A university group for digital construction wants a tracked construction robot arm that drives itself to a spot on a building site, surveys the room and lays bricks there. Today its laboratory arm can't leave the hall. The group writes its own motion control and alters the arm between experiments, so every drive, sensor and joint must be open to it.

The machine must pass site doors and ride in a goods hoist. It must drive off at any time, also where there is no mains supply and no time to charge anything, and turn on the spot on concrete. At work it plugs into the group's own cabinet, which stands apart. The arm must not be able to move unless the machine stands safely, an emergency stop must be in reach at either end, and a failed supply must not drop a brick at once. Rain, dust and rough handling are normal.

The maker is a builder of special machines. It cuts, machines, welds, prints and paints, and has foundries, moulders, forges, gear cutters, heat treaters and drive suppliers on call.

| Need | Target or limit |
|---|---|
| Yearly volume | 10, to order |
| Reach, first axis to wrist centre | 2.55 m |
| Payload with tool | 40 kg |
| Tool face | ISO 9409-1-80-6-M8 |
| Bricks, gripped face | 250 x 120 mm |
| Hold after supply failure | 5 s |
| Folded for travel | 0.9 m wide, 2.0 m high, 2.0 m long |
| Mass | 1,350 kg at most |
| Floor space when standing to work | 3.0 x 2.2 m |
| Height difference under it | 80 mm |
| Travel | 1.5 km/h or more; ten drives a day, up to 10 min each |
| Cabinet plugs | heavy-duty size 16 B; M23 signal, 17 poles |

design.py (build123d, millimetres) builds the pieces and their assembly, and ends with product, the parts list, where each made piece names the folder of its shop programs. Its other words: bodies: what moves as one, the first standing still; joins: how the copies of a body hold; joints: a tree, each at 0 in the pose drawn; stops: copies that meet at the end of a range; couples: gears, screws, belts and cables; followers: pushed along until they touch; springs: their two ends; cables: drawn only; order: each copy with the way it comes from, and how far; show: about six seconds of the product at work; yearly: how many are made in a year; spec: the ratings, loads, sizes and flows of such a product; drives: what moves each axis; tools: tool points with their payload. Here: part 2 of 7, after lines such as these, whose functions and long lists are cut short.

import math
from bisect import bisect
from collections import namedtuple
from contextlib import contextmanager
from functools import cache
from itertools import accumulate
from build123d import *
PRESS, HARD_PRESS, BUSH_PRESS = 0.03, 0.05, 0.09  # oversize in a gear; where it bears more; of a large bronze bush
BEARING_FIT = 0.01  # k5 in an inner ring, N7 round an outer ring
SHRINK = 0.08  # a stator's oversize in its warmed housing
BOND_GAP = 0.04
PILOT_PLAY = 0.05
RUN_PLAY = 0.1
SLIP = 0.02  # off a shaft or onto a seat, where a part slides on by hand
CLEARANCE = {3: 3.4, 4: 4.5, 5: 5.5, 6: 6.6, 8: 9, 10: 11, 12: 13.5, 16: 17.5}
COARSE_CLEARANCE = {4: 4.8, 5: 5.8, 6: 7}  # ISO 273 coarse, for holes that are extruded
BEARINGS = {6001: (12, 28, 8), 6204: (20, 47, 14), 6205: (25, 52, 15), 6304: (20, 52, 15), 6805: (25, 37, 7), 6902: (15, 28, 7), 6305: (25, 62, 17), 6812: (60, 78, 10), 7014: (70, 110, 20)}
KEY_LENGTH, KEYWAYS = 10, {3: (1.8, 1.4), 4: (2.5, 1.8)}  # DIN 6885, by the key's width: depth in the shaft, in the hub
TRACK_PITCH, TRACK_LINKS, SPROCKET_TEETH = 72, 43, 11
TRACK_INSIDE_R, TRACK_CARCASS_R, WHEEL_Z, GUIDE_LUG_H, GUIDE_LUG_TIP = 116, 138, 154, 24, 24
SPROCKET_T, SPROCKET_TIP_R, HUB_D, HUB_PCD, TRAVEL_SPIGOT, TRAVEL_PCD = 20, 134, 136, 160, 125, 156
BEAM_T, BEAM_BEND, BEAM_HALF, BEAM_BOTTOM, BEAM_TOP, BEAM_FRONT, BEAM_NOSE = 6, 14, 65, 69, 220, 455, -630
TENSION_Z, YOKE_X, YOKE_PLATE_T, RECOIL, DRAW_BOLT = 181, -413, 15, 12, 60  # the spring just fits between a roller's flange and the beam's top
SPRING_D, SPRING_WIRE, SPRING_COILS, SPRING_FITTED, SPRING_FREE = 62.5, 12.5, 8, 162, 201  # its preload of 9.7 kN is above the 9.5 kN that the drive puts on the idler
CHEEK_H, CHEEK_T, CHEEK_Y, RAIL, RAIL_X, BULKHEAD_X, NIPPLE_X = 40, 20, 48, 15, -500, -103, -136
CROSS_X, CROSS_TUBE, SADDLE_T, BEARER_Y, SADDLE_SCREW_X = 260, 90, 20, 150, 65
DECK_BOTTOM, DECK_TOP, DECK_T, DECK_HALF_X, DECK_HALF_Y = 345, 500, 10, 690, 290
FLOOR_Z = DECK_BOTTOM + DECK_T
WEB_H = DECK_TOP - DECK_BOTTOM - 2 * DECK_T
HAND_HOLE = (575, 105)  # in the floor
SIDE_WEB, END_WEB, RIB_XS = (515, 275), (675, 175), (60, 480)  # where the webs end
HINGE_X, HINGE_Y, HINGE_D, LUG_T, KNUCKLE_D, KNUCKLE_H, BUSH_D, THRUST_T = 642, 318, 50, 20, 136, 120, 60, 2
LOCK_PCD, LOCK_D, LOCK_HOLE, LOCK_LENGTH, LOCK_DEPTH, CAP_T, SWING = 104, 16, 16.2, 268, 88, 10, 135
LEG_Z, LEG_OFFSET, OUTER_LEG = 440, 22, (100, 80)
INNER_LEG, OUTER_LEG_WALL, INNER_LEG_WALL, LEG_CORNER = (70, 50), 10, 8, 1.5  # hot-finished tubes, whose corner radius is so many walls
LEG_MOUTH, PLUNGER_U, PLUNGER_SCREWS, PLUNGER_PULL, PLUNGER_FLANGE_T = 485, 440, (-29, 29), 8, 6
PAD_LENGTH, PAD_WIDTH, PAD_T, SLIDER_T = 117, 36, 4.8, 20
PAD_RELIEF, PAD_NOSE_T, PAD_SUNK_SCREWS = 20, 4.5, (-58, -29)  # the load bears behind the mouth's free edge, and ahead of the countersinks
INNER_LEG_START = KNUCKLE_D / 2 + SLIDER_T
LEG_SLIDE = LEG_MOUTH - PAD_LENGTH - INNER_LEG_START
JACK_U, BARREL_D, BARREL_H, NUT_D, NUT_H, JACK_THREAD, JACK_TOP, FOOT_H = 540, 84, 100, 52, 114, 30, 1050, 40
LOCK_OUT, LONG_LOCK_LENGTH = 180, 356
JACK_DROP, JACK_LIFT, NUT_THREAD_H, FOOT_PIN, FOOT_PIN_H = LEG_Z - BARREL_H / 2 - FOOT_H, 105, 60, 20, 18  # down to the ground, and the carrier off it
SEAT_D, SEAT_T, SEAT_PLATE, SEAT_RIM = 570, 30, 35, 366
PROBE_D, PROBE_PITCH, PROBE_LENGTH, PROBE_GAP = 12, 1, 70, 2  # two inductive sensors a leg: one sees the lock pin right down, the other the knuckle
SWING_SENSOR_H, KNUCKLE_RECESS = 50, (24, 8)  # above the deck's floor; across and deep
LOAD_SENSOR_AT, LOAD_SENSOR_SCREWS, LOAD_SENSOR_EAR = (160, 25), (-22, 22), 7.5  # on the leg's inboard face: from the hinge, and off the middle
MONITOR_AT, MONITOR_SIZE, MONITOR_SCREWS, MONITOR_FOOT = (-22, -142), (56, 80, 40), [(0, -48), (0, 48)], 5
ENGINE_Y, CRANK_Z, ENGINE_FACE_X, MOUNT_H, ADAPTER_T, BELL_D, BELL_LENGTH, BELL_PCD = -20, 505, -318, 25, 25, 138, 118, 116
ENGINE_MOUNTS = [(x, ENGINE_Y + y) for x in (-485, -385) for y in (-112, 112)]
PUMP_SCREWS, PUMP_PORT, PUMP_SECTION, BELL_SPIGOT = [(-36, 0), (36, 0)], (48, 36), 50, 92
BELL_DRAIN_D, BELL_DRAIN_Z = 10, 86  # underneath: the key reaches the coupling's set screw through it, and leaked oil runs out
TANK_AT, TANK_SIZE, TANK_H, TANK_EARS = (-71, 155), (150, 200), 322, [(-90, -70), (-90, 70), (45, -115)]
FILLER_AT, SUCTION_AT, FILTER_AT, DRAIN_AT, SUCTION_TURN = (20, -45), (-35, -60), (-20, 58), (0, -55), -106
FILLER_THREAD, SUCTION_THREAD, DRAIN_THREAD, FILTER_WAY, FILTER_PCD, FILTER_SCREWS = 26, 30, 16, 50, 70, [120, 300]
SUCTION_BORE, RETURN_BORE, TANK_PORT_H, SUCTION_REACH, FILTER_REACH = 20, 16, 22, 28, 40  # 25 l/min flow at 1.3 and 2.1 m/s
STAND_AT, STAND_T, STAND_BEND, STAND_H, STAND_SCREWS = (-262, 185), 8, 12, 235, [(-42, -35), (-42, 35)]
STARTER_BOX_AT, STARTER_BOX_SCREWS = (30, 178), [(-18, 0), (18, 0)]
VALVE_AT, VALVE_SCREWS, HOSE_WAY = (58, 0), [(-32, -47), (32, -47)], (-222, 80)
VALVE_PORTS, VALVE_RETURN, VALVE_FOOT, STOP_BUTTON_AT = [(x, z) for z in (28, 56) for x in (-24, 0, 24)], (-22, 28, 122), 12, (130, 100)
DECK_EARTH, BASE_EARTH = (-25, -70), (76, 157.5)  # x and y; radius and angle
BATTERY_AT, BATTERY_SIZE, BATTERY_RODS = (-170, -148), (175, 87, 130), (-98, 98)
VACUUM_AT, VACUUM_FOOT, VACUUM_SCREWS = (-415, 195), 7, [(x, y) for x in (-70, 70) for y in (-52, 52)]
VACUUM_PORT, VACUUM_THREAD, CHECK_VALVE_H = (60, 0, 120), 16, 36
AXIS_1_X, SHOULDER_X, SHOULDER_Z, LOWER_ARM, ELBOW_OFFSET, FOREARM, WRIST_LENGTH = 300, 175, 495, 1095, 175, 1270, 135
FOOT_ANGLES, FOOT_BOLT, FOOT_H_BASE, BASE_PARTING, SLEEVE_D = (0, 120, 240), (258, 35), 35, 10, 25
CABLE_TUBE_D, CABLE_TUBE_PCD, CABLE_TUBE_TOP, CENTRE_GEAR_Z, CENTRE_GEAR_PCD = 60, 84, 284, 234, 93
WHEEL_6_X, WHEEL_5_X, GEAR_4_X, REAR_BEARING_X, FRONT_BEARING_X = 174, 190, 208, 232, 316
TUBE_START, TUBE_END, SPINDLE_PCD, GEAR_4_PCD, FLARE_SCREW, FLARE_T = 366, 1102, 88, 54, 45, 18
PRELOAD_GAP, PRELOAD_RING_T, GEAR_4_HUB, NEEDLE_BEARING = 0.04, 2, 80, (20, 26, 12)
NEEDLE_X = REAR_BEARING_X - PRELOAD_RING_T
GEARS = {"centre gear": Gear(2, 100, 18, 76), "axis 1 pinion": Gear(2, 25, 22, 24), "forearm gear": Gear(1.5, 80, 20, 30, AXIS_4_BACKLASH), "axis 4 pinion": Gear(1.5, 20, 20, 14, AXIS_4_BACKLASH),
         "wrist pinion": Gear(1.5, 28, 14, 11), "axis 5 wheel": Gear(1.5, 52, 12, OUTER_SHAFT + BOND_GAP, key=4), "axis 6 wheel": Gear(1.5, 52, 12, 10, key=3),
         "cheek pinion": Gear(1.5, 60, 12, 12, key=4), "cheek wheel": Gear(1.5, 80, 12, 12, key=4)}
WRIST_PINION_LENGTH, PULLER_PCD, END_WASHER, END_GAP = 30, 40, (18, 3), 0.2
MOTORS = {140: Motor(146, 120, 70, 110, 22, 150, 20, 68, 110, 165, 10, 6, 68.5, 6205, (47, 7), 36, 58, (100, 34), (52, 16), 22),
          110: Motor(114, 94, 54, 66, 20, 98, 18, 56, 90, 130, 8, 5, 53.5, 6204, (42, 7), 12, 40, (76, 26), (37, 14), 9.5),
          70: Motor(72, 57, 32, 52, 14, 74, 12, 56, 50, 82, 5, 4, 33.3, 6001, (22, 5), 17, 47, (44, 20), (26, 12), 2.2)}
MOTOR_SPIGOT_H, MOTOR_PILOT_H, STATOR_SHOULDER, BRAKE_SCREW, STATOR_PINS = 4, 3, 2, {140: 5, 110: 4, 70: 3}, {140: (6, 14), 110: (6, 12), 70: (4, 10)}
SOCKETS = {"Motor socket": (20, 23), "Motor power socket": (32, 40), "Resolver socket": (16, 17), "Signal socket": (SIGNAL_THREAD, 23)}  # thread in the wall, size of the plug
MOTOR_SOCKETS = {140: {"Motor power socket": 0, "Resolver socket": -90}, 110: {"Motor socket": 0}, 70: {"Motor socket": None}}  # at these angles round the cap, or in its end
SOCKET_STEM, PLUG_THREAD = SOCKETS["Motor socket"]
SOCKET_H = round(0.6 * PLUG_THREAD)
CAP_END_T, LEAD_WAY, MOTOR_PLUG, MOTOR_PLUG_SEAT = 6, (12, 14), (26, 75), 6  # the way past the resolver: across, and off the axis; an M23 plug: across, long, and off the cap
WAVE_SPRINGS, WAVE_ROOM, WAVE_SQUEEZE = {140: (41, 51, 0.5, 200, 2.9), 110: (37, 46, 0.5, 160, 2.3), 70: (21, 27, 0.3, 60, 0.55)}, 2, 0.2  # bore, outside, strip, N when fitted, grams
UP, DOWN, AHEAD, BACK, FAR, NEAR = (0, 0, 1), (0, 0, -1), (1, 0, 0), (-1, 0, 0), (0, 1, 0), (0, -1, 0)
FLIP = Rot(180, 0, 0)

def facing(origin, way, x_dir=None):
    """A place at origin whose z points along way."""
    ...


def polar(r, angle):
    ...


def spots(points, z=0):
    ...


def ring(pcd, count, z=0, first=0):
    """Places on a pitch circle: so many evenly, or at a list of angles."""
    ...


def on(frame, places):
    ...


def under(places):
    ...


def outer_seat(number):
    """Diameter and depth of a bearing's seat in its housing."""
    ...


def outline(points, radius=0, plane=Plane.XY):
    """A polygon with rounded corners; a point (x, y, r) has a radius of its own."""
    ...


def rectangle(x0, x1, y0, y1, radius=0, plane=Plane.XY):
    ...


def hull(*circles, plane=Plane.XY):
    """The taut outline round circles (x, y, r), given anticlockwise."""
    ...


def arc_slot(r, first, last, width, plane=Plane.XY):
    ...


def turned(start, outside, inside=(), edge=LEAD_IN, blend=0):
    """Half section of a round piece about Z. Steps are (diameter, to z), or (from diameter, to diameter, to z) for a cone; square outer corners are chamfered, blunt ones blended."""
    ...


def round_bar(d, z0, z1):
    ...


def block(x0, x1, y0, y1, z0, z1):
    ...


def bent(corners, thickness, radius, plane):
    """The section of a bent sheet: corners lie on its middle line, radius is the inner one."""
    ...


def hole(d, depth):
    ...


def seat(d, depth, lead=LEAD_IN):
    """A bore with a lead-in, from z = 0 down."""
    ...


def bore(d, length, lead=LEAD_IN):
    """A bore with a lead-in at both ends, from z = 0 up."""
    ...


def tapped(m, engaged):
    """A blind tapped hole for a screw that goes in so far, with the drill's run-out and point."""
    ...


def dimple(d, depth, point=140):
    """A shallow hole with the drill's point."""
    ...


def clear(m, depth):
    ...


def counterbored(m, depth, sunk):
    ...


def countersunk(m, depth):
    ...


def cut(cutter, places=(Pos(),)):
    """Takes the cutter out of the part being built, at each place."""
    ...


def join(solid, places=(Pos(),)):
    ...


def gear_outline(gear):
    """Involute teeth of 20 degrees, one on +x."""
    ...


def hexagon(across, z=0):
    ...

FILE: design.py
PISTON_D, PISTON_COLLAR, COLLAR_T = 32, YOKE_PLATE_T + SPRING_FITTED, 8
PISTON_END, PISTON_RING, PISTON_OUT = PISTON_COLLAR + 70, PISTON_COLLAR + 64, 28


def make_tension_piston():
    """z = 0 is the yoke plate's rear face. A greased bolt draws the spring up until its washer seats, and lets it down again: with the spring free, 18 of its thread are still engaged."""
    with BuildPart() as part:
        revolve(turned(0, [(20, YOKE_PLATE_T + RECOIL), (SPRING_D - 2 * SPRING_WIRE - 0.5, PISTON_COLLAR), (SPRING_D - 2.5, PISTON_COLLAR + COLLAR_T), (PISTON_D - RUN_PLAY, PISTON_END)], edge=1), Axis.Z)
        cut(tapped(12, DRAW_BOLT - 3), [FLIP])
        revolve(turned(PISTON_RING - 2, [(PISTON_D, PISTON_RING + 2)], [(27, PISTON_RING + 2)], edge=0), Axis.Z, mode=Mode.SUBTRACT)
    return part.part


def make_piston_ring():
    with BuildPart() as part:
        Torus(15, 1.5)
    return part.part


GREASE_MOUTH, GREASE_FLOOR, BLEED_D = PISTON_COLLAR + COLLAR_T + PISTON_OUT, BULKHEAD_X - YOKE_X - 28, 3
NIPPLE_PLACE = facing((25, 0, NIPPLE_X - YOKE_X), AHEAD)


def make_grease_cylinder():
    """The bleed hole lets the grease out before the piston's ring can leave the bore."""
    end = BULKHEAD_X - YOKE_X
    with BuildPart() as part:
        revolve(turned(GREASE_MOUTH, [(50, end)], [(PISTON_D, GREASE_FLOOR), (0, end)]), Axis.Z)
        cut(tapped(12, 15), [Pos(0, 0, end)])
        cut(hole(8, 12), [NIPPLE_PLACE])
        cut(hole(BLEED_D, 12), [facing((25, 0, GREASE_MOUTH + 8), AHEAD)])
    return part.part


def make_grease_nipple():
    with BuildPart() as part:
        revolve(turned(-7, [(8, 0), (5, 11), (6.5, 15)]), Axis.Z)
        extrude(hexagon(10), 6)
    return part.part


def make_sprocket():
    tooth = outline([(TRACK_INSIDE_R - 8, -21), (SPROCKET_TIP_R, -7), (SPROCKET_TIP_R, 7), (TRACK_INSIDE_R - 8, 21)], 4)
    with BuildPart() as part:
        with BuildSketch():
            Circle(TRACK_INSIDE_R)
            with PolarLocations(0, SPROCKET_TEETH, 90):
                add(tooth)
            Circle(HUB_D / 2 + 0.2, mode=Mode.SUBTRACT)
        extrude(amount=SPROCKET_T / 2, both=True)
        cut(clear(10, SPROCKET_T), ring(HUB_PCD, 8, SPROCKET_T / 2, 22.5))
    return part.part


TRAVEL_HOLES, HUB_HOLES = under(ring(TRAVEL_PCD, 6, -BEAM_HALF, 30)), ring(HUB_PCD, 8, -SPROCKET_T / 2, 22.5)


def make_travel_motor():
    with BuildPart() as part:
        revolve(turned(-165, [(105, -130), (TRAVEL_SPIGOT, -BEAM_HALF), (180, -45), (140, -27), (80, 30), (96, 50)], edge=1), Axis.Z)
        cut(hole(10, 20), TRAVEL_HOLES)
        join(round_bar(22, -180, -165), spots([(0, -22), (0, 22)]))  # G3/8 ports
    return part.part


def make_travel_hub():
    with BuildPart() as part:
        revolve(turned(-26, [(182, -SPROCKET_T / 2), (HUB_D, 82), (HUB_D, HUB_D - 12, 90)], [(80 + RUN_PLAY, 30 - RUN_PLAY), (97, 50 + RUN_PLAY), (0, 90)], edge=1), Axis.Z)
        cut(hole(10, 16), HUB_HOLES)
        cut(Solid.extrude(hexagon(12), (0, 0, -4)), ring(56, 2, 90))  # oil plugs
    return part.part


# ================================================================ deck
CORNERS = [(a, b) for a in (1, -1) for b in (-1, 1)]
BEARER_H = DECK_BOTTOM - BEAM_TOP - SADDLE_T
BEARER_SCREWS = [a * CROSS_X + b * SADDLE_SCREW_X for a in (-1, 1) for b in (-1, 1)]
ARM_BOLTS = [Rot(0, 0, a) * Pos(FOOT_BOLT[0], side * FOOT_BOLT[1]) for a in FOOT_ANGLES for side in (-1, 1)]
SLEEVE_BOLTS = [ARM_BOLTS[3], ARM_BOLTS[4]]
shifted = lambda origin, points: [(origin[0] + x, origin[1] + y) for x, y in points]
WEB_MIDDLE, WEB_WAY = (Vector(END_WEB) + Vector(SIDE_WEB)) / 2, (Vector(END_WEB) - Vector(SIDE_WEB)).normalized()  # of the front left corner web
WEB_OUTWARD, LOCK_PIN_AT = WEB_WAY.rotate(Axis.Z, 90), Vector(HINGE_X, HINGE_Y - LOCK_PCD / 2)
DECK_PLUG_WELDS = [(a * WEB_MIDDLE.X, b * WEB_MIDDLE.Y) for a, b in CORNERS]  # to the corner webs, under the upper lugs
WEB_SENSOR_HOLE = ((Vector(HINGE_X, HINGE_Y) - WEB_MIDDLE).dot(WEB_WAY), SWING_SENSOR_H)
WEB_NOTCH_X, WEB_CABLE_HOLE = (LOCK_PIN_AT - WEB_MIDDLE).dot(WEB_WAY), (-40, LEG_Z - FLOOR_Z)
PIN_SENSOR_PLACE = Pos(0, LOCK_PCD / 2) * facing(WEB_OUTWARD * (LOCK_D / 2 + PROBE_GAP), WEB_OUTWARD)  # in the lower lug


def make_deck_floor():
    with BuildPart() as part:
        with BuildSketch():
            RectangleRounded(2 * DECK_HALF_X, 2 * DECK_HALF_Y, 30)
            with Locations((270, 0)):
                RectangleRounded(330, 220, 40, mode=Mode.SUBTRACT)  # service opening
            with Locations(HOSE_WAY):
                Circle(36, mode=Mode.SUBTRACT)
            with Locations(HAND_HOLE):
                Circle(65, mode=Mode.SUBTRACT)
        extrude(amount=DECK_T)
        cut(clear(10, DECK_T), spots(ENGINE_MOUNTS, DECK_T))
        cut(hole(DRAIN_THREAD + 14, DECK_T), spots(shifted(TANK_AT, [DRAIN_AT]), DECK_T))
        cut(hole(10, DECK_T), spots([(a * LOCK_PIN_AT.X, b * LOCK_PIN_AT.Y) for a, b in CORNERS], DECK_T))  # drains under the lock pins
        cut(hole(8, DECK_T), spots(shifted(TANK_AT, TANK_EARS) + shifted(STAND_AT, STAND_SCREWS) + shifted(VACUUM_AT, VACUUM_SCREWS), DECK_T))
        cut(hole(6, DECK_T), spots(shifted(BATTERY_AT, [(x, 0) for x in BATTERY_RODS]) + shifted(MONITOR_AT, MONITOR_SCREWS) + [DECK_EARTH], DECK_T))
    return part.part


def make_deck_top():
    bay = [(-668, -150), (-585, -205), (14, -205), (14, 264), (-520, 264), (-668, 165)]
    with BuildPart() as part:
        with BuildSketch() as plan:
            Rectangle(2 * DECK_HALF_X, 2 * DECK_HALF_Y)
            with Locations(*[(a * HINGE_X, b * HINGE_Y) for a, b in CORNERS]):
                Circle(KNUCKLE_D / 2 + 4, mode=Mode.SUBTRACT)
            fillet(plan.vertices(), 4)
            add(outline(bay, 10), mode=Mode.SUBTRACT)
            with Locations((AXIS_1_X, 0)):
                Circle(165, mode=Mode.SUBTRACT)
        extrude(amount=DECK_T)
        cut(hole(8, DECK_T), spots(DECK_PLUG_WELDS, DECK_T))
    return part.part


def web_outline(length):
    return rectangle(-length / 2, length / 2, 0, WEB_H)


def make_side_web():
    with BuildPart() as part:
        extrude(web_outline(2 * SIDE_WEB[0]), DECK_T / 2, both=True)
        cut(hole(12, DECK_T), spots([(x, 114) for x in (-15, 15)], DECK_T / 2))
    return part.part


def make_end_web():
    with BuildPart() as part:
        extrude(web_outline(2 * END_WEB[1]), DECK_T / 2, both=True)
        cut(hole(22.3, DECK_T), spots([STOP_BUTTON_AT], DECK_T / 2))
    return part.part


def make_corner_web():
    with BuildPart() as part:
        extrude(web_outline(round(math.dist(SIDE_WEB, END_WEB)) - 12), DECK_T / 2, both=True)
        extrude(rectangle(WEB_NOTCH_X - 10, WEB_NOTCH_X + 10, -10, LUG_T, 5), DECK_T / 2, both=True, mode=Mode.SUBTRACT)  # for the pin's sensor
        cut(hole(16, DECK_T), spots([WEB_CABLE_HOLE], DECK_T / 2))  # for the load sensor's cable
        cut(hole(PROBE_D, DECK_T), spots([WEB_SENSOR_HOLE], DECK_T / 2))
    return part.part


def make_deck_rib():
    with BuildPart() as part:
        extrude(web_outline(2 * SIDE_WEB[1] - DECK_T), DECK_T / 2, both=True)
        cut(hole(70, DECK_T), spots([(x, WEB_H / 2) for x in (-150, 0, 150)], DECK_T / 2))
    return part.part


def make_bearer():
    with BuildPart() as part:
        extrude(rectangle(-345, 345, 0, BEARER_H), SADDLE_T / 2, both=True)
        extrude(hull((-110, BEARER_H / 2, 26), (110, BEARER_H / 2, 26)), SADDLE_T / 2, both=True, mode=Mode.SUBTRACT)
        cut(tapped(12, 20), [facing((x, 0, 0), NEAR) for x in BEARER_SCREWS])
    return part.part


LUG_R, CAP_BOLTS, LOWER_LOCK_HOLE = 70, [60 * k for k in range(1, 6)], 18


def drill_lug(lock_hole):
    cut(hole(HINGE_D + 0.2, LUG_T), [Pos(0, 0, LUG_T / 2)])
    cut(hole(lock_hole, LUG_T), ring(LOCK_PCD, [90], LUG_T / 2))
    cut(hole(10, LUG_T), ring(LOCK_PCD, [90 + a for a in CAP_BOLTS], LUG_T / 2))


def hinge_lug_blank():
    with BuildPart() as part:
        extrude(hull((0, 0, LUG_R), (118, 37, 8), (-30, 130, 8)), LUG_T / 2, both=True)
        split(bisect_by=Plane(origin=Vector(HINGE_X, HINGE_Y) - WEB_MIDDLE - WEB_OUTWARD * DECK_T / 2, z_dir=-WEB_OUTWARD), keep=Keep.TOP)
        drill_lug(LOWER_LOCK_HOLE)
    return part.part


def make_hinge_lug():
    """The lower one, which butts against the corner web; x along the folded leg, y inboard."""
    with BuildPart() as part:
        add(hinge_lug_blank())
        cut(round_bar(PROBE_D, -LOCK_D / 2, PROBE_LENGTH), [PIN_SENSOR_PLACE])
    return part.part


def make_upper_hinge_lug():
    """Its tails lie over the side web and the end web."""
    with BuildPart() as part:
        with BuildSketch():
            add(hull((0, 0, LUG_R), (190, 42, 12), (-38, 200, 12)))
            add(outline([(230, 54), (122, 54, 40), (-26, 146, 40), (-26, 240), (230, 240)]), mode=Mode.SUBTRACT)
        extrude(amount=LUG_T / 2, both=True)
        drill_lug(LOCK_HOLE)
    return part.part


SEAT_PLUG_WELDS = ring(344, 3, 0, 60)


def make_arm_seat():
    """Only the band under the arm's soles is faced."""
    with BuildPart() as part:
        revolve(turned(-SEAT_T, [(SEAT_D, 0), (SEAT_RIM, SEAT_PLATE - SEAT_T)], [(300, SEAT_PLATE - SEAT_T)], edge=0), Axis.Z)
        cut(round_bar(8, -SEAT_T, SEAT_T), SEAT_PLUG_WELDS)
        cut(hole(16, SEAT_T), ARM_BOLTS)
        cut(seat(SLEEVE_D, 6), SLEEVE_BOLTS)
    return part.part


# ================================================================ legs
STOP_GROOVE_DEPTH = 15


def stop_groove():
    """The stop bolt runs in it"""
    end = SWING / 2 - math.degrees(1 / (LOCK_PCD / 2))
    return arc_slot(LOCK_PCD / 2, 180 - end, 180 + end, 12)


def knuckle_recess(hand):
    """It lies before the swing sensor while the leg is folded."""
    return Rot(0, 0, -hand * (SWING / 2 + WEB_OUTWARD.get_angle(Vector(FAR)))) * facing((KNUCKLE_D / 2, 0, SWING_SENSOR_H - LUG_T - THRUST_T), AHEAD)


def make_knuckle(hand=1):
    """Only the first and the last lock hole go through: with the pin right down and metal before the swing sensor, the leg is right out and locked"""
    with BuildPart() as part:
        revolve(turned(0, [(KNUCKLE_D, KNUCKLE_H)], [(BUSH_D, KNUCKLE_H)], edge=1), Axis.Z)
        cut(hole(LOCK_HOLE, LOCK_DEPTH), ring(LOCK_PCD, [-SWING / 6, SWING / 6], KNUCKLE_H))
        cut(hole(LOCK_HOLE, KNUCKLE_H), ring(LOCK_PCD, [-SWING / 2, SWING / 2], KNUCKLE_H))
        cut(dimple(*KNUCKLE_RECESS, 118), [knuckle_recess(hand)])
        extrude(stop_groove(), STOP_GROOVE_DEPTH, mode=Mode.SUBTRACT)
    return part.part


def make_opposite_knuckle():
    return make_knuckle(-1)


def make_hinge_bush():
    with BuildPart() as part:
        revolve(turned(-35, [(BUSH_D + BUSH_PRESS, 0), (82, THRUST_T)], [(HINGE_D, THRUST_T)]), Axis.Z)
    return part.part


def make_hinge_pin():
    with BuildPart() as part:
        revolve(turned(FLOOR_Z - DECK_TOP - LUG_T + 1, [(HINGE_D - 0.25, 0)], edge=1), Axis.Z)
        cut(tapped(16, 20))
    return part.part


def make_hinge_cap():
    with BuildPart() as part:
        add(round_bar(KNUCKLE_D, 0, CAP_T))
        cut(clear(16, CAP_T), [Pos(0, 0, CAP_T)])
        cut(hole(LOCK_D + 0.5, CAP_T), ring(LOCK_PCD, [0], CAP_T))
        cut(clear(10, CAP_T), ring(LOCK_PCD, CAP_BOLTS, CAP_T))
    return part.part


def make_lock_pin(length=LOCK_LENGTH):
    with BuildPart() as part:
        revolve(turned(0, [(LOCK_D, length)], edge=1), Axis.Z)
        cut(hole(8, LOCK_D), [facing((LOCK_D / 2, 0, length - 10), AHEAD)])
    return part.part


def make_long_lock_pin():
    return make_lock_pin(LONG_LOCK_LENGTH)


def leg_section(size, radius, grow=0):
    return rectangle(-size[0] / 2 - grow, size[0] / 2 + grow, -size[1] / 2 - grow, size[1] / 2 + grow, radius + grow, Plane.YZ)


def leg_tube(size, wall, start, end):
    return Pos(start, 0, 0) * Solid.extrude(leg_section(size, LEG_CORNER * wall) - leg_section(size, LEG_CORNER * wall, -wall), (end - start, 0, 0))


LEG_WALLS = [Rot(90 * k, 0, 0) * Pos(PLUNGER_U, 0, OUTER_LEG[1 - k % 2] / 2) for k in range(4)]  # on each face, over its pad; the first has the plunger
PAD_SCREWS, PAD_SUNK_HOLES = (spots([(u, 0) for u in row]) for row in (PLUNGER_SCREWS, PAD_SUNK_SCREWS))
LOAD_SENSOR_PLACE, LOAD_SENSOR_HOLES = Pos(*LOAD_SENSOR_AT, -OUTER_LEG[1] / 2) * FLIP, spots([(u, 0) for u in LOAD_SENSOR_SCREWS])


def make_outer_leg():
    """x from the hinge, z outward."""
    with BuildPart() as part:
        add(leg_tube(OUTER_LEG, OUTER_LEG_WALL, 26, LEG_MOUTH))
        cut(round_bar(KNUCKLE_D, -60, 60), [facing((0, 0, -LEG_OFFSET), FAR)])
        cut(hole(10.5, OUTER_LEG_WALL), LEG_WALLS[:1])
        cut(clear(5, OUTER_LEG_WALL), on(LEG_WALLS[0], PAD_SCREWS))
        cut(countersunk(5, OUTER_LEG_WALL), [wall * p for wall in LEG_WALLS[1:] for p in PAD_SUNK_HOLES])
        cut(hole(5, OUTER_LEG_WALL), on(LOAD_SENSOR_PLACE, LOAD_SENSOR_HOLES))
    return part.part


def make_inner_leg():
    with BuildPart() as part:
        add(leg_tube(INNER_LEG, INNER_LEG_WALL, INNER_LEG_START, JACK_U - 28))
        cut(round_bar(BARREL_D, -50, 50), [facing((JACK_U, 0, 0), FAR)])
        cut(hole(10.5, INNER_LEG_WALL), spots([(PLUNGER_U - k * LEG_SLIDE / 2, 0) for k in range(3)], INNER_LEG[1] / 2))
    return part.part


def make_leg_pad():
    """Four of them carry the inner leg in the mouth, beside the tube's seam. Each is ground to suit its gap, since the tubes vary"""
    front = LEG_MOUTH - PLUNGER_U
    with BuildPart() as part:
        extrude(rectangle(front - PAD_LENGTH, front, -PAD_WIDTH / 2, PAD_WIDTH / 2, 3), -PAD_T)
        cut(block(front - PAD_RELIEF, front, -PAD_WIDTH / 2, PAD_WIDTH / 2, -PAD_T, -PAD_NOSE_T))
        cut(hole(10.5, PAD_T))
        cut(hole(5, PAD_T), spots([(u, 0) for u in sorted({*PLUNGER_SCREWS, *PAD_SUNK_SCREWS})]))
    return part.part


def make_leg_slider():
    """The inner leg's end plate, dressed to its outer leg and greased. It stops against the pads, and its notch clears the tube's seam"""
    width, height = (size - 2 * OUTER_LEG_WALL - 0.6 for size in OUTER_LEG)
    with BuildPart() as part:
        with BuildSketch():
            RectangleRounded(width, height, (LEG_CORNER - 1) * OUTER_LEG_WALL)
            with Locations((PAD_WIDTH / 2 + 8, -height / 2)):
                Circle(7, mode=Mode.SUBTRACT)
        extrude(amount=SLIDER_T)
    return part.part


def make_plunger_case():
    with BuildPart() as part:
        extrude(hull(*((u, 0, 8) for u in PLUNGER_SCREWS)), PLUNGER_FLANGE_T)
        add(round_bar(24, 0, PLUNGER_PULL + 6))
        cut(round_bar(10 + RUN_PLAY, 0, PLUNGER_PULL + 6))
        cut(round_bar(16 + RUN_PLAY, 2, PLUNGER_PULL + 4))
        cut(round_bar(CLEARANCE[5], 0, PLUNGER_FLANGE_T), PAD_SCREWS)
    return part.part


def make_plunger():
    with BuildPart() as part:
        revolve(turned(-22, [(10, 2), (16, 4), (10, PLUNGER_PULL + 6.5), (28, 18), (28, 22, 20)], edge=0), Axis.Z)
    return part.part


def make_load_sensor():
    """It reads the leg's bending, which is the jack's load times its reach."""
    with BuildPart() as part:
        extrude(rectangle(-29, 29, -10, 10, 3), LOAD_SENSOR_EAR)
        extrude(rectangle(-15, 15, -10, 10, 3), 15)
        cut(clear(5, LOAD_SENSOR_EAR), on(Pos(0, 0, LOAD_SENSOR_EAR), LOAD_SENSOR_HOLES))
    return part.part


def make_leg_sensor():
    """z = 0 is its sensing face."""
    with BuildPart() as part:
        revolve(turned(0, [(PROBE_D, PROBE_LENGTH - 10), (10, PROBE_LENGTH)]), Axis.Z)
        extrude(hexagon(13, PROBE_LENGTH - 10), 6)
    return part.part


MONITOR_GLANDS = [facing((0, y, MONITOR_SIZE[2]), UP) for y in (-24, 0, 24)]  # from the rear legs, from the front legs, to the stop chain


def make_leg_monitor():
    width, length, height = MONITOR_SIZE
    with BuildPart() as part:
        extrude(rectangle(-width / 2, width / 2, -length / 2 - 16, length / 2 + 16, 6), MONITOR_FOOT)
        extrude(rectangle(-width / 2, width / 2, -length / 2, length / 2, 4), height)
        join(round_bar(14, 0, 10), MONITOR_GLANDS)
        cut(clear(6, MONITOR_FOOT), spots(MONITOR_SCREWS, MONITOR_FOOT))
    return part.part


def make_jack_barrel():
    with BuildPart() as part:
        revolve(turned(0, [(BARREL_D, BARREL_H)], [(66, 10), (NUT_D, BARREL_H)], edge=1), Axis.Z)
    return part.part


def make_jack_nut():
    with BuildPart() as part:
        revolve(turned(0, [(64, 10), (NUT_D + BUSH_PRESS, NUT_H)], [(JACK_THREAD, NUT_THREAD_H), (SPINDLE_BAR + 1, NUT_H)], edge=1), Axis.Z)
    return part.part


SPINDLE_LENGTH, SPINDLE_SHOULDER, SPINDLE_BAR, THREAD_RELIEF = JACK_TOP - LEG_Z + BARREL_H / 2, JACK_DROP + JACK_LIFT + NUT_THREAD_H, 32, 10


def make_jack_spindle():
    """The shoulder at the thread's end stops inside the nut"""
    with BuildPart() as part:
        revolve(turned(-FOOT_PIN_H, [(FOOT_PIN - 2 * RUN_PLAY, 0), (JACK_THREAD, SPINDLE_SHOULDER), (SPINDLE_BAR, SPINDLE_LENGTH - 30), (25, SPINDLE_LENGTH)]), Axis.Z)
        revolve(turned(SPINDLE_SHOULDER - THREAD_RELIEF, [(SPINDLE_BAR, SPINDLE_SHOULDER)], [(25, SPINDLE_SHOULDER)], edge=0), Axis.Z, mode=Mode.SUBTRACT)
        cut(hole(13, 25), [facing((12.5, 0, SPINDLE_LENGTH - 15), AHEAD)])  # for a tommy bar
        cut(tapped(10, 18), [FLIP * Pos(0, 0, FOOT_PIN_H)])
    return part.part


def make_jack_foot():
    """It stands still while the spindle turns in it, greased."""
    with BuildPart() as part:
        revolve(turned(-FOOT_H, [(56, 70, -34), (70, -22), (70, 38, 0)], [(32, 0.5 - FOOT_PIN_H), (FOOT_PIN, 0)]), Axis.Z)
    return part.part


# ================================================================ power pack: x along the crank, from the engine's flange
ENGINE_FOOT = FLOOR_Z + MOUNT_H - CRANK_Z
ENGINE_FEET = spots([(x - ENGINE_FACE_X, y - ENGINE_Y) for x, y in ENGINE_MOUNTS], ENGINE_FOOT + 14)
ENGINE_TERMINALS = [(-42, -40), (-90, -60), (-122, -40), (-154, -60)]  # starter, earth, stop solenoid, alternator
ALONG_X = facing((0, 0, 0), AHEAD, FAR)
ENGINE_HOLES = on(ALONG_X, ring(BELL_PCD, 4, 0, 45))


def make_crankcase():
    with BuildPart() as part:
        extrude(rectangle(-95, 95, ENGINE_FOOT, 145, 22, Plane.YZ.offset(-189)), 165)
        join(round_bar(170, -24, 0), [ALONG_X])
        join(block(-3, 3, -103, 103, -100, 125), spots([(x, 0) for x in range(-170, -30, 32)]))
        join(block(-185, -28, -101, 101, -3, 3), [Pos(0, 0, z) for z in (-20, 40, 95)])
        join(round_bar(46, 0, 108), [facing((-106, 0, 68), NEAR), facing((-60, 0, 5), NEAR)])  # governor and oil filler
        join(round_bar(12, 0, 110), [facing((x, 0, z), NEAR) for x, z in ENGINE_TERMINALS])
        join(block(-17, 17, -30, 30, -14, 0), ENGINE_FEET)
        join(block(-150, -45, -55, 55, 145, 152))
        for k in range(7):  # the finned cylinder
            add(block(-140, -55, -45, 45, 145 + 9 * k, 154 + 9 * k))
            add(block(-160, -35, -70, 70, 151 + 9 * k, 154 + 9 * k))
        cut(clear(10, 14), ENGINE_FEET)
        cut(hole(10, 22), ENGINE_HOLES)
        cut(hole(BELL_SPIGOT, 4), [ALONG_X])
        cut(hole(35 + RUN_PLAY, 120), [ALONG_X])
        cut(round_bar(61, -120 - RUN_PLAY, -100 + RUN_PLAY), [ALONG_X])
    return part.part


def make_crankshaft():
    with BuildPart() as part:
        revolve(turned(-120, [(60, -100), (35, 5), (25, 70)]), Axis.Z)
        add(block(10, 15, -4, 4, 35, 68))  # key
    return part.part


def make_blower_housing():
    with BuildPart() as part:
        revolve(turned(-288, [(250, 296, -262), (296, -209), (306, -189)], edge=2), Axis.Z)
        cut(block(-160, 160, -160, ENGINE_FOOT, -300, 0))
    return part.part


def make_recoil_starter():
    with BuildPart() as part:
        revolve(turned(-345, [(190, 220, -333), (220, -288)], edge=2), Axis.Z)
        cut(block(104, 112, -5, 5, -328, -298), [Rot(0, 0, 15 * k) for k in range(24)])
    return part.part


def make_fuel_tank():
    with BuildPart() as part:
        extrude(rectangle(-300, -2, -95, 150, 24, Plane.XY.offset(208)), 118)
        fillet(part.edges().group_by(Axis.Z)[-1], 16)
        add(block(-262, -192, -80, 100, 154, 208))  # air duct
    return part.part


def make_silencer():
    with BuildPart() as part:
        extrude(outline([(-95, 170), (-95, 330), (-160, 330), (-190, 304), (-190, 200), (-165, 170)], 8, Plane.YZ.offset(-262)), 278)
        chamfer(part.faces().sort_by(Axis.X)[-1].edges(), 6)
        with BuildLine() as pipe:
            FilletPolyline((14, -140, 295), (70, -140, 295), (92, -140, 278), radius=40)
        with BuildSketch(Plane(origin=(14, -140, 295), z_dir=AHEAD)):
            Circle(18)
            Circle(16, mode=Mode.SUBTRACT)
        sweep(path=pipe.line)
        join(round_bar(10, 0, 4), spots([(x, -140) for x in (-220, -125, -30)], 330))
    return part.part


def make_fuel_cap():
    with BuildPart() as part:
        revolve(turned(0, [(22, 6), (28, 20)], edge=2), Axis.Z)
    return part.part


MOUNT_HOLES = [Pos(0, 0, MOUNT_H), FLIP]


def make_engine_mount():
    with BuildPart() as part:
        revolve(turned(0, [(50, 3), (46, MOUNT_H - 3), (50, MOUNT_H)], edge=0), Axis.Z)
        cut(hole(10, 12), MOUNT_HOLES)
    return part.part


def make_pump_adapter():
    with BuildPart() as part:
        extrude(rectangle(-110, 110, -100, 158, 12), ADAPTER_T)
        cut(hole(BELL_SPIGOT + 1, ADAPTER_T), [Pos(0, 0, ADAPTER_T)])
        cut(clear(10, ADAPTER_T), ring(BELL_PCD, 4, ADAPTER_T, 45))
    return part.part


def make_bell_housing():
    """Its spigot reaches through the adapter into the engine's register."""
    with BuildPart() as part:
        revolve(turned(-ADAPTER_T - 3, [(BELL_SPIGOT - PILOT_PLAY, 0), (BELL_D, BELL_LENGTH)], [(82, BELL_LENGTH - 14), (32 + PILOT_PLAY, BELL_LENGTH)], edge=1), Axis.Z)
        cut(clear(10, BELL_LENGTH), ring(BELL_PCD, 4, BELL_LENGTH, 45))
        cut(hole(8, 14), spots(PUMP_SCREWS, BELL_LENGTH))
        cut(hole(BELL_DRAIN_D, BELL_D / 2), [facing((0, -BELL_D / 2, BELL_DRAIN_Z), NEAR)])
    return part.part


def make_coupling():
    with BuildPart() as part:
        revolve(turned(32, [(55, 66), (65, 84), (55, 124)], [(25, 76), (0, 98), (12, 124)]), Axis.Z)
        cut(block(10, 15.3, -4, 4, 32, 72))
        cut(block(4, 7.8, -2, 2, 98, 124))
    return part.part


def make_gear_pump():
    """z = 0 is its flange."""
    with BuildPart() as part:
        extrude(hull((-36, 0, 11), (0, -30, 6), (36, 0, 11), (0, 30, 6)), 12)
        add(hole(32, 6))
        extrude(rectangle(-26, 26, -38, 38, 8, Plane.XY.offset(12)), 2 * PUMP_SECTION)
        join(round_bar(30, 0, PUMP_PORT[0]), [facing((0, 0, PUMP_PORT[1]), FAR)])  # the inlet of both sections above, the outlets below
        join(round_bar(22, 0, PUMP_PORT[0]), [facing((0, 0, PUMP_PORT[1] + k * PUMP_SECTION), NEAR) for k in range(2)])
        cut(clear(8, 12), spots(PUMP_SCREWS, 12))
        cut(round_bar(12 + RUN_PLAY, -6, 20))
        cut(round_bar(25, 14 - RUN_PLAY, 20 + RUN_PLAY))
    return part.part


def make_pump_shaft():
    with BuildPart() as part:
        revolve(turned(-44, [(12, 14), (24, 20)]), Axis.Z)
        add(block(4, 7.5, -2, 2, -42, -22))  # key
    return part.part


TANK_FLOOR_T, TANK_LID_T, FILTER_FLANGE_T = 5, 8, 8
FILTER_PLACE, SUCTION_PLACE = Pos(*FILTER_AT, TANK_LID_T) * Rot(0, 0, 180), Pos(*SUCTION_AT, TANK_LID_T) * Rot(0, 0, SUCTION_TURN)


def tank_outline(grow):
    return rectangle(-TANK_SIZE[0] / 2 - grow, TANK_SIZE[0] / 2 + grow, -TANK_SIZE[1] / 2 - grow, TANK_SIZE[1] / 2 + grow, 8 + grow)


def make_tank_shell():
    with BuildPart() as part:
        extrude(tank_outline(0) - tank_outline(-4), TANK_H)
    return part.part

def make_tank_floor():
    with BuildPart() as part:
        extrude(rectangle(-105, 79, -130, 104, 8), TANK_FLOOR_T)
        cut(clear(8, TANK_FLOOR_T), spots(TANK_EARS, TANK_FLOOR_T))
        cut(hole(DRAIN_THREAD, TANK_FLOOR_T), spots([DRAIN_AT], TANK_FLOOR_T))
    return part.part


def make_tank_lid():
    with BuildPart() as part:
        extrude(tank_outline(4), TANK_LID_T)
        cut(hole(FILLER_THREAD, TANK_LID_T), spots([FILLER_AT], TANK_LID_T))
        cut(hole(SUCTION_THREAD, TANK_LID_T), [SUCTION_PLACE])
        cut(hole(FILTER_WAY, TANK_LID_T), [FILTER_PLACE])
        cut(hole(6, TANK_LID_T), on(FILTER_PLACE, ring(FILTER_PCD, FILTER_SCREWS)))
    return part.part


def make_filler_cap():
    with BuildPart() as part:
        revolve(turned(-120, [(5, -TANK_LID_T), (FILLER_THREAD, 0), (34, 12), (48, 34), (48, 30, 42)], edge=1), Axis.Z)
    return part.part


def make_tank_fitting():
    """An adjustable elbow with a dip tube and a strainer."""
    port = facing((0, 0, TANK_PORT_H), AHEAD)
    with BuildPart() as part:
        revolve(turned(-280, [(27, -200), (24, -TANK_LID_T), (SUCTION_THREAD, TANK_PORT_H + 16)]), Axis.Z)
        extrude(hexagon(36), 6)
        join(round_bar(28, 0, SUCTION_REACH), [port])
        cut(round_bar(SUCTION_BORE + 1, -280, TANK_PORT_H + 12))
        cut(round_bar(SUCTION_BORE, 0, SUCTION_REACH), [port])
    return part.part


def make_return_filter():
    """It hangs in the tank's lid, and the tank is cleaned through its hole."""
    port, ears = facing((0, 0, TANK_PORT_H), AHEAD), [polar(FILTER_PCD / 2, a) for a in FILTER_SCREWS]
    with BuildPart() as part:
        revolve(turned(-260, [(RETURN_BORE + 5, -110), (FILTER_WAY - 1, 0), (56, TANK_PORT_H + 16), (56, 44, TANK_PORT_H + 20)]), Axis.Z)
        extrude(hull((*ears[0], 8), (*ears[1], 8)), FILTER_FLANGE_T)
        join(round_bar(26, 0, FILTER_REACH), [port])
        revolve(turned(-260, [(RETURN_BORE + 1, -106), (42, TANK_PORT_H + 12)], edge=0), Axis.Z, mode=Mode.SUBTRACT)
        cut(round_bar(RETURN_BORE, 0, FILTER_REACH), [port])
        cut(clear(6, FILTER_FLANGE_T), spots(ears, FILTER_FLANGE_T))
    return part.part


def make_drain_plug():
    with BuildPart() as part:
        revolve(turned(-8, [(DRAIN_THREAD, 0), (DRAIN_THREAD + 6, 5)]), Axis.Z)
        extrude(hexagon(8, 5), -7, mode=Mode.SUBTRACT)
    return part.part


STARTER_BOX = facing((STAND_T / 2, *STARTER_BOX_AT), AHEAD, FAR)


def make_valve_stand():
    half = STAND_T / 2
    with BuildPart() as part:
        extrude(bent([(-58, half), (0, half), (0, STAND_H - half), (105, STAND_H - half)], STAND_T, STAND_BEND, Plane.XZ), 60, both=True)
        cut(clear(8, STAND_T), spots(STAND_SCREWS, STAND_T))
        cut(hole(8, STAND_T), spots(shifted(VALVE_AT, VALVE_SCREWS), STAND_H))
        cut(clear(6, STAND_T), on(STARTER_BOX, spots(STARTER_BOX_SCREWS)))
    return part.part


def make_starter_box():
    """Its key faces the carrier's left side."""
    with BuildPart() as part:
        extrude(rectangle(-30, 30, -35, 35, 5), 58)
        join(round_bar(26, 30, 36), [facing((0, 0, 29), AHEAD)])
        add(block(36, 56, -1.5, 1.5, 19, 39))
        join(round_bar(16, 35, 45), [facing((0, 0, 29), NEAR)])  # cable gland
        cut(hole(6, 10), under(spots(STARTER_BOX_SCREWS)))
    return part.part


LEVER_THROW = 12
LEVER_PIVOTS = [facing((x, 58, 42), AHEAD, FAR) for x in (-17, 17)]


def make_valve_block():
    with BuildPart() as part:
        extrude(rectangle(-42, 42, -57, 30, 5), VALVE_FOOT)
        extrude(rectangle(-40, 40, -20, 48, 4, Plane.XY.offset(10)), 58)
        join(round_bar(20, 20, 34), [facing((x, 0, z), NEAR) for x, z in VALVE_PORTS])  # G3/8 ports
        join(round_bar(27, 68 - VALVE_RETURN[2], 15), [Pos(VALVE_RETURN)])  # the return's elbow
        join(round_bar(26, 0, 22), [facing(VALVE_RETURN, AHEAD)])
        add(round_bar(22, 68, 84))  # relief valve
        join(block(-10, 18, -17, 17, -12, 12), LEVER_PIVOTS)
        cut(round_bar(14 + RUN_PLAY, -8.1, 8.1), LEVER_PIVOTS)
        gate = [Vector(u, side * 4).rotate(Axis.Z, side * LEVER_THROW) for u, side in ((0, -1), (25, -1), (25, 1), (0, 1))]
        cut(Solid.extrude(outline(gate, plane=Plane.XY.offset(-4.2)), (0, 0, 8.4)), LEVER_PIVOTS)
        cut(clear(8, VALVE_FOOT), spots(VALVE_SCREWS, VALVE_FOOT))
    return part.part


def make_valve_lever():
    with BuildPart() as part:
        add(round_bar(14, -8, 8))
        join(round_bar(8, 0, 90), [ALONG_X])
        with Locations((96, 0)):
            Sphere(13)
    return part.part


def make_stop_button():
    with BuildPart() as part:
        revolve(turned(-45, [(22, 0), (30, 6), (18, 12), (40, 21), (40, 26, 26)], edge=0), Axis.Z)
    return part.part


def make_button_nut():
    with BuildPart() as part:
        extrude(hexagon(28), 6)
        cut(round_bar(22, 0, 6))
    return part.part


def make_battery():
    length, width, height = BATTERY_SIZE
    with BuildPart() as part:
        extrude(rectangle(-length / 2, length / 2, -width / 2, width / 2, 4), height)
        join(round_bar(12, height, height + 10), spots([(-70, 28), (70, 28)]))
    return part.part


def make_battery_strap():
    with BuildPart() as part:
        extrude(rectangle(-110, 110, -12, 12, 5), 5)
        cut(clear(6, 5), spots([(x, 0) for x in BATTERY_RODS], 5))
    return part.part


def make_battery_frame():
    length, width, _ = BATTERY_SIZE
    with BuildPart() as part:
        extrude(rectangle(-108, 108, -53, 53, 6), 6)
        cut(block(-(length + 1) / 2, (length + 1) / 2, -(width + 1) / 2, (width + 1) / 2, 0, 6))
        cut(clear(6, 6), spots([(x, 0) for x in BATTERY_RODS], 6))
    return part.part


def make_vacuum_pump():
    with BuildPart() as part:
        extrude(rectangle(-85, 85, -63, 63, 6), VACUUM_FOOT)
        add(block(-60, 60, -30, 30, VACUUM_FOOT, 30))
        join(Solid.revolve(turned(-100, [(70, 84, -90), (84, 20), (86, 100)], edge=2), 360, Axis.Z), [facing((0, 0, 66), AHEAD)])
        add(block(-60, 0, -25, 25, 100, 128))  # terminal box
        join(hole(24, 20), [Pos(VACUUM_PORT)])
        cut(hole(VACUUM_THREAD, 12), [Pos(VACUUM_PORT)])
        cut(clear(8, VACUUM_FOOT), spots(VACUUM_SCREWS, VACUUM_FOOT))
    return part.part


def make_check_valve():
    with BuildPart() as part:
        revolve(turned(-10, [(VACUUM_THREAD, 0), (22, CHECK_VALVE_H - 12), (15, CHECK_VALVE_H)], [(10, CHECK_VALVE_H)]), Axis.Z)
        extrude(hexagon(24) - Face(Wire.make_circle(5)), 8)
    return part.part


# ================================================================ servo motors: z = 0 is the flange, the shaft points to +z
def motor_stations(size):
    """z of the housing's front and rear ends, of the brake's face and of the cap's end."""
    m = MOTORS[size]
    return [-z for z in accumulate((m.front, m.housing, m.rear, m.cap))]


def motor_outline(size, z):
    flat, corner = size / 2, MOTORS[size].diagonal / math.sqrt(2) - size / 2
    return outline([Vector(flat, side * corner).rotate(Axis.Z, 90 * k) for k in range(4) for side in (-1, 1)], size / 14, Plane.XY.offset(z))


def flange_outline(size):
    return rectangle(-size / 2, size / 2, -size / 2, size / 2, size / 14)


def tie_holes(size, z):
    return ring(2 * MOTORS[size].tie_r, 4, z, 25)


def mounting_holes(size, z=0):
    return ring(MOTORS[size].pcd, 4, z, 45)


def brake_holes(size, z):
    return ring(MOTORS[size].brake[0] - 3 * BRAKE_SCREW[size], 3, z, 60)


def stator_pin_place(size):
    """On the housing's flat, about the stator's middle."""
    return facing((-size / 2, 0, 0), BACK)


def lead_hole(size):
    """Diameter and radius of the way for the stator's leads."""
    return size / 20, (MOTORS[size].bore - 5) / 2 - size / 40


def make_front_shield(size):
    """Its bearing floats: a wave spring behind the outer ring preloads both bearings, and takes up the scatter of the stack and its growth when warm."""
    m, (_, outside, width) = MOTORS[size], BEARINGS[MOTORS[size].bearing]
    back = -m.front - MOTOR_PILOT_H
    with BuildPart() as part:
        extrude(flange_outline(size), -m.front)
        revolve(turned(back, [(m.bore - 2 * STATOR_SHOULDER - PILOT_PLAY, -m.front / 2), (m.spigot - PILOT_PLAY, MOTOR_SPIGOT_H)]), Axis.Z)
        cut(seat(m.seal[0], m.seal[1]), [Pos(0, 0, MOTOR_SPIGOT_H)])
        cut(hole(m.seal[0] - 3, m.front))
        cut(seat(outside + SLIP, width + WAVE_ROOM), [Pos(0, 0, back) * FLIP])
        cut(clear(m.screw, m.front), mounting_holes(size))
        cut(hole(m.tie, m.front), tie_holes(size, 0))
    return part.part


def make_wave_spring(size):
    """z = 0 is the bearing's outer ring."""
    bore, outside, strip, *_ = WAVE_SPRINGS[size]
    step, middle, rise = (bore + outside) / 8, (WAVE_ROOM - strip) / 2, (WAVE_ROOM + WAVE_SQUEEZE - strip) / 2
    with BuildPart() as part:
        with BuildSketch(Plane.XZ):
            with BuildLine():
                for z in (middle, middle + strip):
                    for k in range(-3, 4):
                        ThreePointArc(((k - 0.5) * step, z), (k * step, z + rise * (-1) ** k), ((k + 0.5) * step, z))
                for x in (-3.5 * step, 3.5 * step):
                    Line((x, middle), (x, middle + strip))
            make_face()
        extrude(amount=outside, both=True)
        revolve(turned(-1, [(outside, WAVE_ROOM + 1)], [(bore, WAVE_ROOM + 1)], edge=0), Axis.Z, mode=Mode.INTERSECT)
    return part.part


def make_motor_housing(size):
    """The stator goes in from behind, against a shoulder. A dowel takes its torque when the warm housing lets go of it."""
    m, (pin, pin_length) = MOTORS[size], STATOR_PINS[size]
    with BuildPart() as part:
        extrude(motor_outline(size, 0), -m.housing)
        cut(seat(m.bore - 2 * STATOR_SHOULDER, m.housing))
        cut(seat(m.bore, (m.housing + m.stack) / 2), [Pos(0, 0, -m.housing) * FLIP])
        cut(hole(COARSE_CLEARANCE[m.tie], m.housing), tie_holes(size, 0))
        cut(hole(pin, pin_length), [Pos(0, 0, -m.housing / 2) * stator_pin_place(size)])
    return part.part


def make_rear_shield(size):
    """One spigot centres it in the housing, the other centres the cap with its resolver."""
    m, (lead_d, lead_r) = MOTORS[size], lead_hole(size)
    with BuildPart() as part:
        extrude(motor_outline(size, 0), MOTOR_PILOT_H - m.rear)
        revolve(turned(-m.rear, [(m.bore - 3 - RUN_PLAY, -m.rear / 2), (m.bore - PILOT_PLAY, MOTOR_PILOT_H)]), Axis.Z)
        cut(seat(*outer_seat(m.bearing)), [Pos(0, 0, MOTOR_PILOT_H)])
        cut(hole(m.seal[0] - 3, m.rear))
        cut(clear(m.tie, m.rear), tie_holes(size, 0))
        cut(hole(BRAKE_SCREW[size], m.rear + MOTOR_PILOT_H), brake_holes(size, MOTOR_PILOT_H))
        cut(hole(lead_d, m.rear + MOTOR_PILOT_H), [Pos(lead_r, 0, MOTOR_PILOT_H)])
    return part.part


def resolver_depth(size):
    """From the brake's face to the resolver."""
    return MOTORS[size].brake[1] + BRAKE_SCREW[size] + 2


def motor_socket_place(size, angle):
    if angle is None:
        return Pos(0, 0, -MOTORS[size].cap) * FLIP
    return Rot(0, 0, angle) * facing((size / 2, 0, (MOTOR_PILOT_H - resolver_depth(size)) / 2), AHEAD)


def make_motor_cap(size):
    m = MOTORS[size]
    with BuildPart() as part:
        extrude(motor_outline(size, -m.cap), m.cap + MOTOR_PILOT_H)
        cut(seat(m.bore - 3, resolver_depth(size) + MOTOR_PILOT_H), [Pos(0, 0, MOTOR_PILOT_H)])
        cut(seat(m.resolver[0], m.resolver[1]), [Pos(0, 0, -resolver_depth(size))])
        cut(hole(m.resolver[0] - 5, m.cap - CAP_END_T))
        cut(clear(m.tie, m.cap + MOTOR_PILOT_H), tie_holes(size, MOTOR_PILOT_H))
        for socket, angle in MOTOR_SOCKETS[size].items():
            cut(hole(SOCKETS[socket][0], size / 4), [motor_socket_place(size, angle)])
            if angle is None:
                cut(hole(LEAD_WAY[0], m.cap - CAP_END_T), [Pos(LEAD_WAY[1], 0)])
    return part.part


def make_motor_plug():
    """z = 0 is the mouth of its coupling nut."""
    across, length = MOTOR_PLUG
    with BuildPart() as part:
        revolve(turned(0, [(across, 20), (across - 3, length - 16), (across - 1, length - 6), (across - 1, 14, length)], [(PLUG_THREAD, SOCKET_H - MOTOR_PLUG_SEAT), (0, length)]), Axis.Z)
    return part.part


def shaft_sizes(size):
    """Diameters for resolver, brake, bearings, rotor and pinion."""
    d = BEARINGS[MOTORS[size].bearing][0]
    return d - 4, d - 1, d, round(1.3 * d), d - 1


def bearing_stations(size):
    """z of the rear faces of the front and the rear bearing."""
    front, rear, _, _ = motor_stations(size)
    return front - MOTOR_PILOT_H, rear + MOTOR_PILOT_H - BEARINGS[MOTORS[size].bearing][2]


def make_motor_shaft(size):
    m, (resolver, brake, journal, rotor, pinion) = MOTORS[size], shaft_sizes(size)
    _, rear, mouth, _ = motor_stations(size)
    step = mouth - resolver_depth(size)
    with BuildPart() as part:
        revolve(turned(step - m.resolver[1], [(resolver + BEARING_FIT, step), (brake + PRESS, mouth - 0.3), (journal + BEARING_FIT, rear + MOTOR_PILOT_H), (rotor + PRESS, bearing_stations(size)[0]),
                                              (journal + BEARING_FIT, m.shoulder), (pinion + PRESS, m.tip)], edge=0.3), Axis.Z)
    return part.part


def make_stator(size):
    m = MOTORS[size]
    half, winding = m.stack / 2, size / 12
    with BuildPart() as part:
        revolve(turned(-half - winding, [(m.bore - 8, -half), (m.bore + SHRINK, half), (m.bore - 8, half + winding)], [(m.rotor + 6, -half), (m.rotor + 1.2, half), (m.rotor + 6, half + winding)]), Axis.Z)
        cut(hole(STATOR_PINS[size][0], STATOR_PINS[size][1] + 0.5), [stator_pin_place(size)])
    return part.part


def make_rotor(size):
    m = MOTORS[size]
    with BuildPart() as part:
        revolve(turned(-m.stack / 2, [(m.rotor, m.stack / 2)], [(shaft_sizes(size)[3], m.stack / 2)]), Axis.Z)
    return part.part


def brake_disc_d(size):
    return MOTORS[size].brake[0] - 5 * BRAKE_SCREW[size]


def make_brake_magnet(size):
    d, length = MOTORS[size].brake
    with BuildPart() as part:
        revolve(turned(-length, [(d, 0)], [(shaft_sizes(size)[1] + 3, -length / 4 - 0.6), (brake_disc_d(size) + 1, 0)]), Axis.Z)
        cut(clear(BRAKE_SCREW[size], length), brake_holes(size, 0))
    return part.part


def make_brake_disc(size):
    with BuildPart() as part:
        revolve(turned(-MOTORS[size].brake[1] / 4 - 0.3, [(brake_disc_d(size), -0.3)], [(shaft_sizes(size)[1], -0.3)]), Axis.Z)
    return part.part


def make_resolver(size, stator):
    d, length = MOTORS[size].resolver
    gap = round(0.62 * d)
    with BuildPart() as part:
        revolve(turned(-length, [(d - BOND_GAP if stator else gap, 0)], [(gap + 0.6 if stator else shaft_sizes(size)[0] + BOND_GAP, 0)]), Axis.Z)
    return part.part


# ================================================================ gears
def gear_blank(name, low=0):
    gear = GEARS[name]
    return Pos(0, 0, low) * Solid.extrude(gear_outline(gear), (0, 0, gear.width))


def make_spur_gear(name):
    gear = GEARS[name]
    with BuildPart() as part:
        add(gear_blank(name))
        cut(bore(gear.bore, gear.width))
        if gear.key:
            cut(block(0, gear.bore / 2 + KEYWAYS[gear.key][1], -gear.key / 2, gear.key / 2, 0, gear.width))
            cut(hole(5, gear.width), ring(PULLER_PCD, 2, gear.width))  # for a puller
    return part.part


def key_place(name):
    """In the gear's own coordinates."""
    return Pos(GEARS[name].bore / 2, 0, GEARS[name].width / 2)


def make_centre_gear():
    with BuildPart() as part:
        add(make_spur_gear("centre gear"))
        cut(clear(6, GEARS["centre gear"].width), ring(CENTRE_GEAR_PCD, 6, GEARS["centre gear"].width))
    return part.part


def make_forearm_gear():
    """Its rim meets the ring on the rear bearing first; the screws draw the gap at the spindle's end shut, which preloads both bearings."""
    gear, length = GEARS["forearm gear"], REAR_BEARING_X - PRELOAD_RING_T - GEAR_4_X
    with BuildPart() as part:
        add(gear_blank("forearm gear"))
        add(round_bar(GEAR_4_HUB, 0, length))
        cut(hole(gear.bore, length), [Pos(0, 0, length)])
        cut(seat(BEARINGS[7014][0] + RUN_PLAY, 6 - PRELOAD_RING_T + PRELOAD_GAP), [Pos(0, 0, length)])
        cut(counterbored(8, length, 9), under(ring(GEAR_4_PCD, 6)))
    return part.part


def make_preload_ring():
    """Ground to suit: with the bearings seated, the spindle's end and the gear's recess are measured, and the ring is made to leave the gap between them"""
    with BuildPart() as part:
        revolve(turned(0, [(GEAR_4_HUB, PRELOAD_RING_T)], [(BEARINGS[7014][0] + 0.4, PRELOAD_RING_T)], edge=0), Axis.Z)
    return part.part


PINION_JOURNAL = NEEDLE_BEARING[0] - BEARING_FIT


def make_axis_4_pinion():
    """Its ground journal runs in a needle bearing in the gear housing, which keeps the mesh and takes the teeth's force off the gearbox."""
    length = NEEDLE_X + NEEDLE_BEARING[2] - GEAR_4_X
    with BuildPart() as part:
        add(gear_blank("axis 4 pinion"))
        revolve(turned(0, [(PINION_JOURNAL, length)]), Axis.Z)
        cut(bore(GEARS["axis 4 pinion"].bore, length))
    return part.part


def make_needle_bearing():
    bore, outside, width = NEEDLE_BEARING
    with BuildPart() as part:
        revolve(turned(0, [(outside, width)], [(bore + SLIP, width)]), Axis.Z)
    return part.part


def make_wrist_pinion():
    with BuildPart() as part:
        add(gear_blank("wrist pinion"))
        add(round_bar(22, 0, WRIST_PINION_LENGTH))
        cut(bore(GEARS["wrist pinion"].bore, WRIST_PINION_LENGTH))
    return part.part
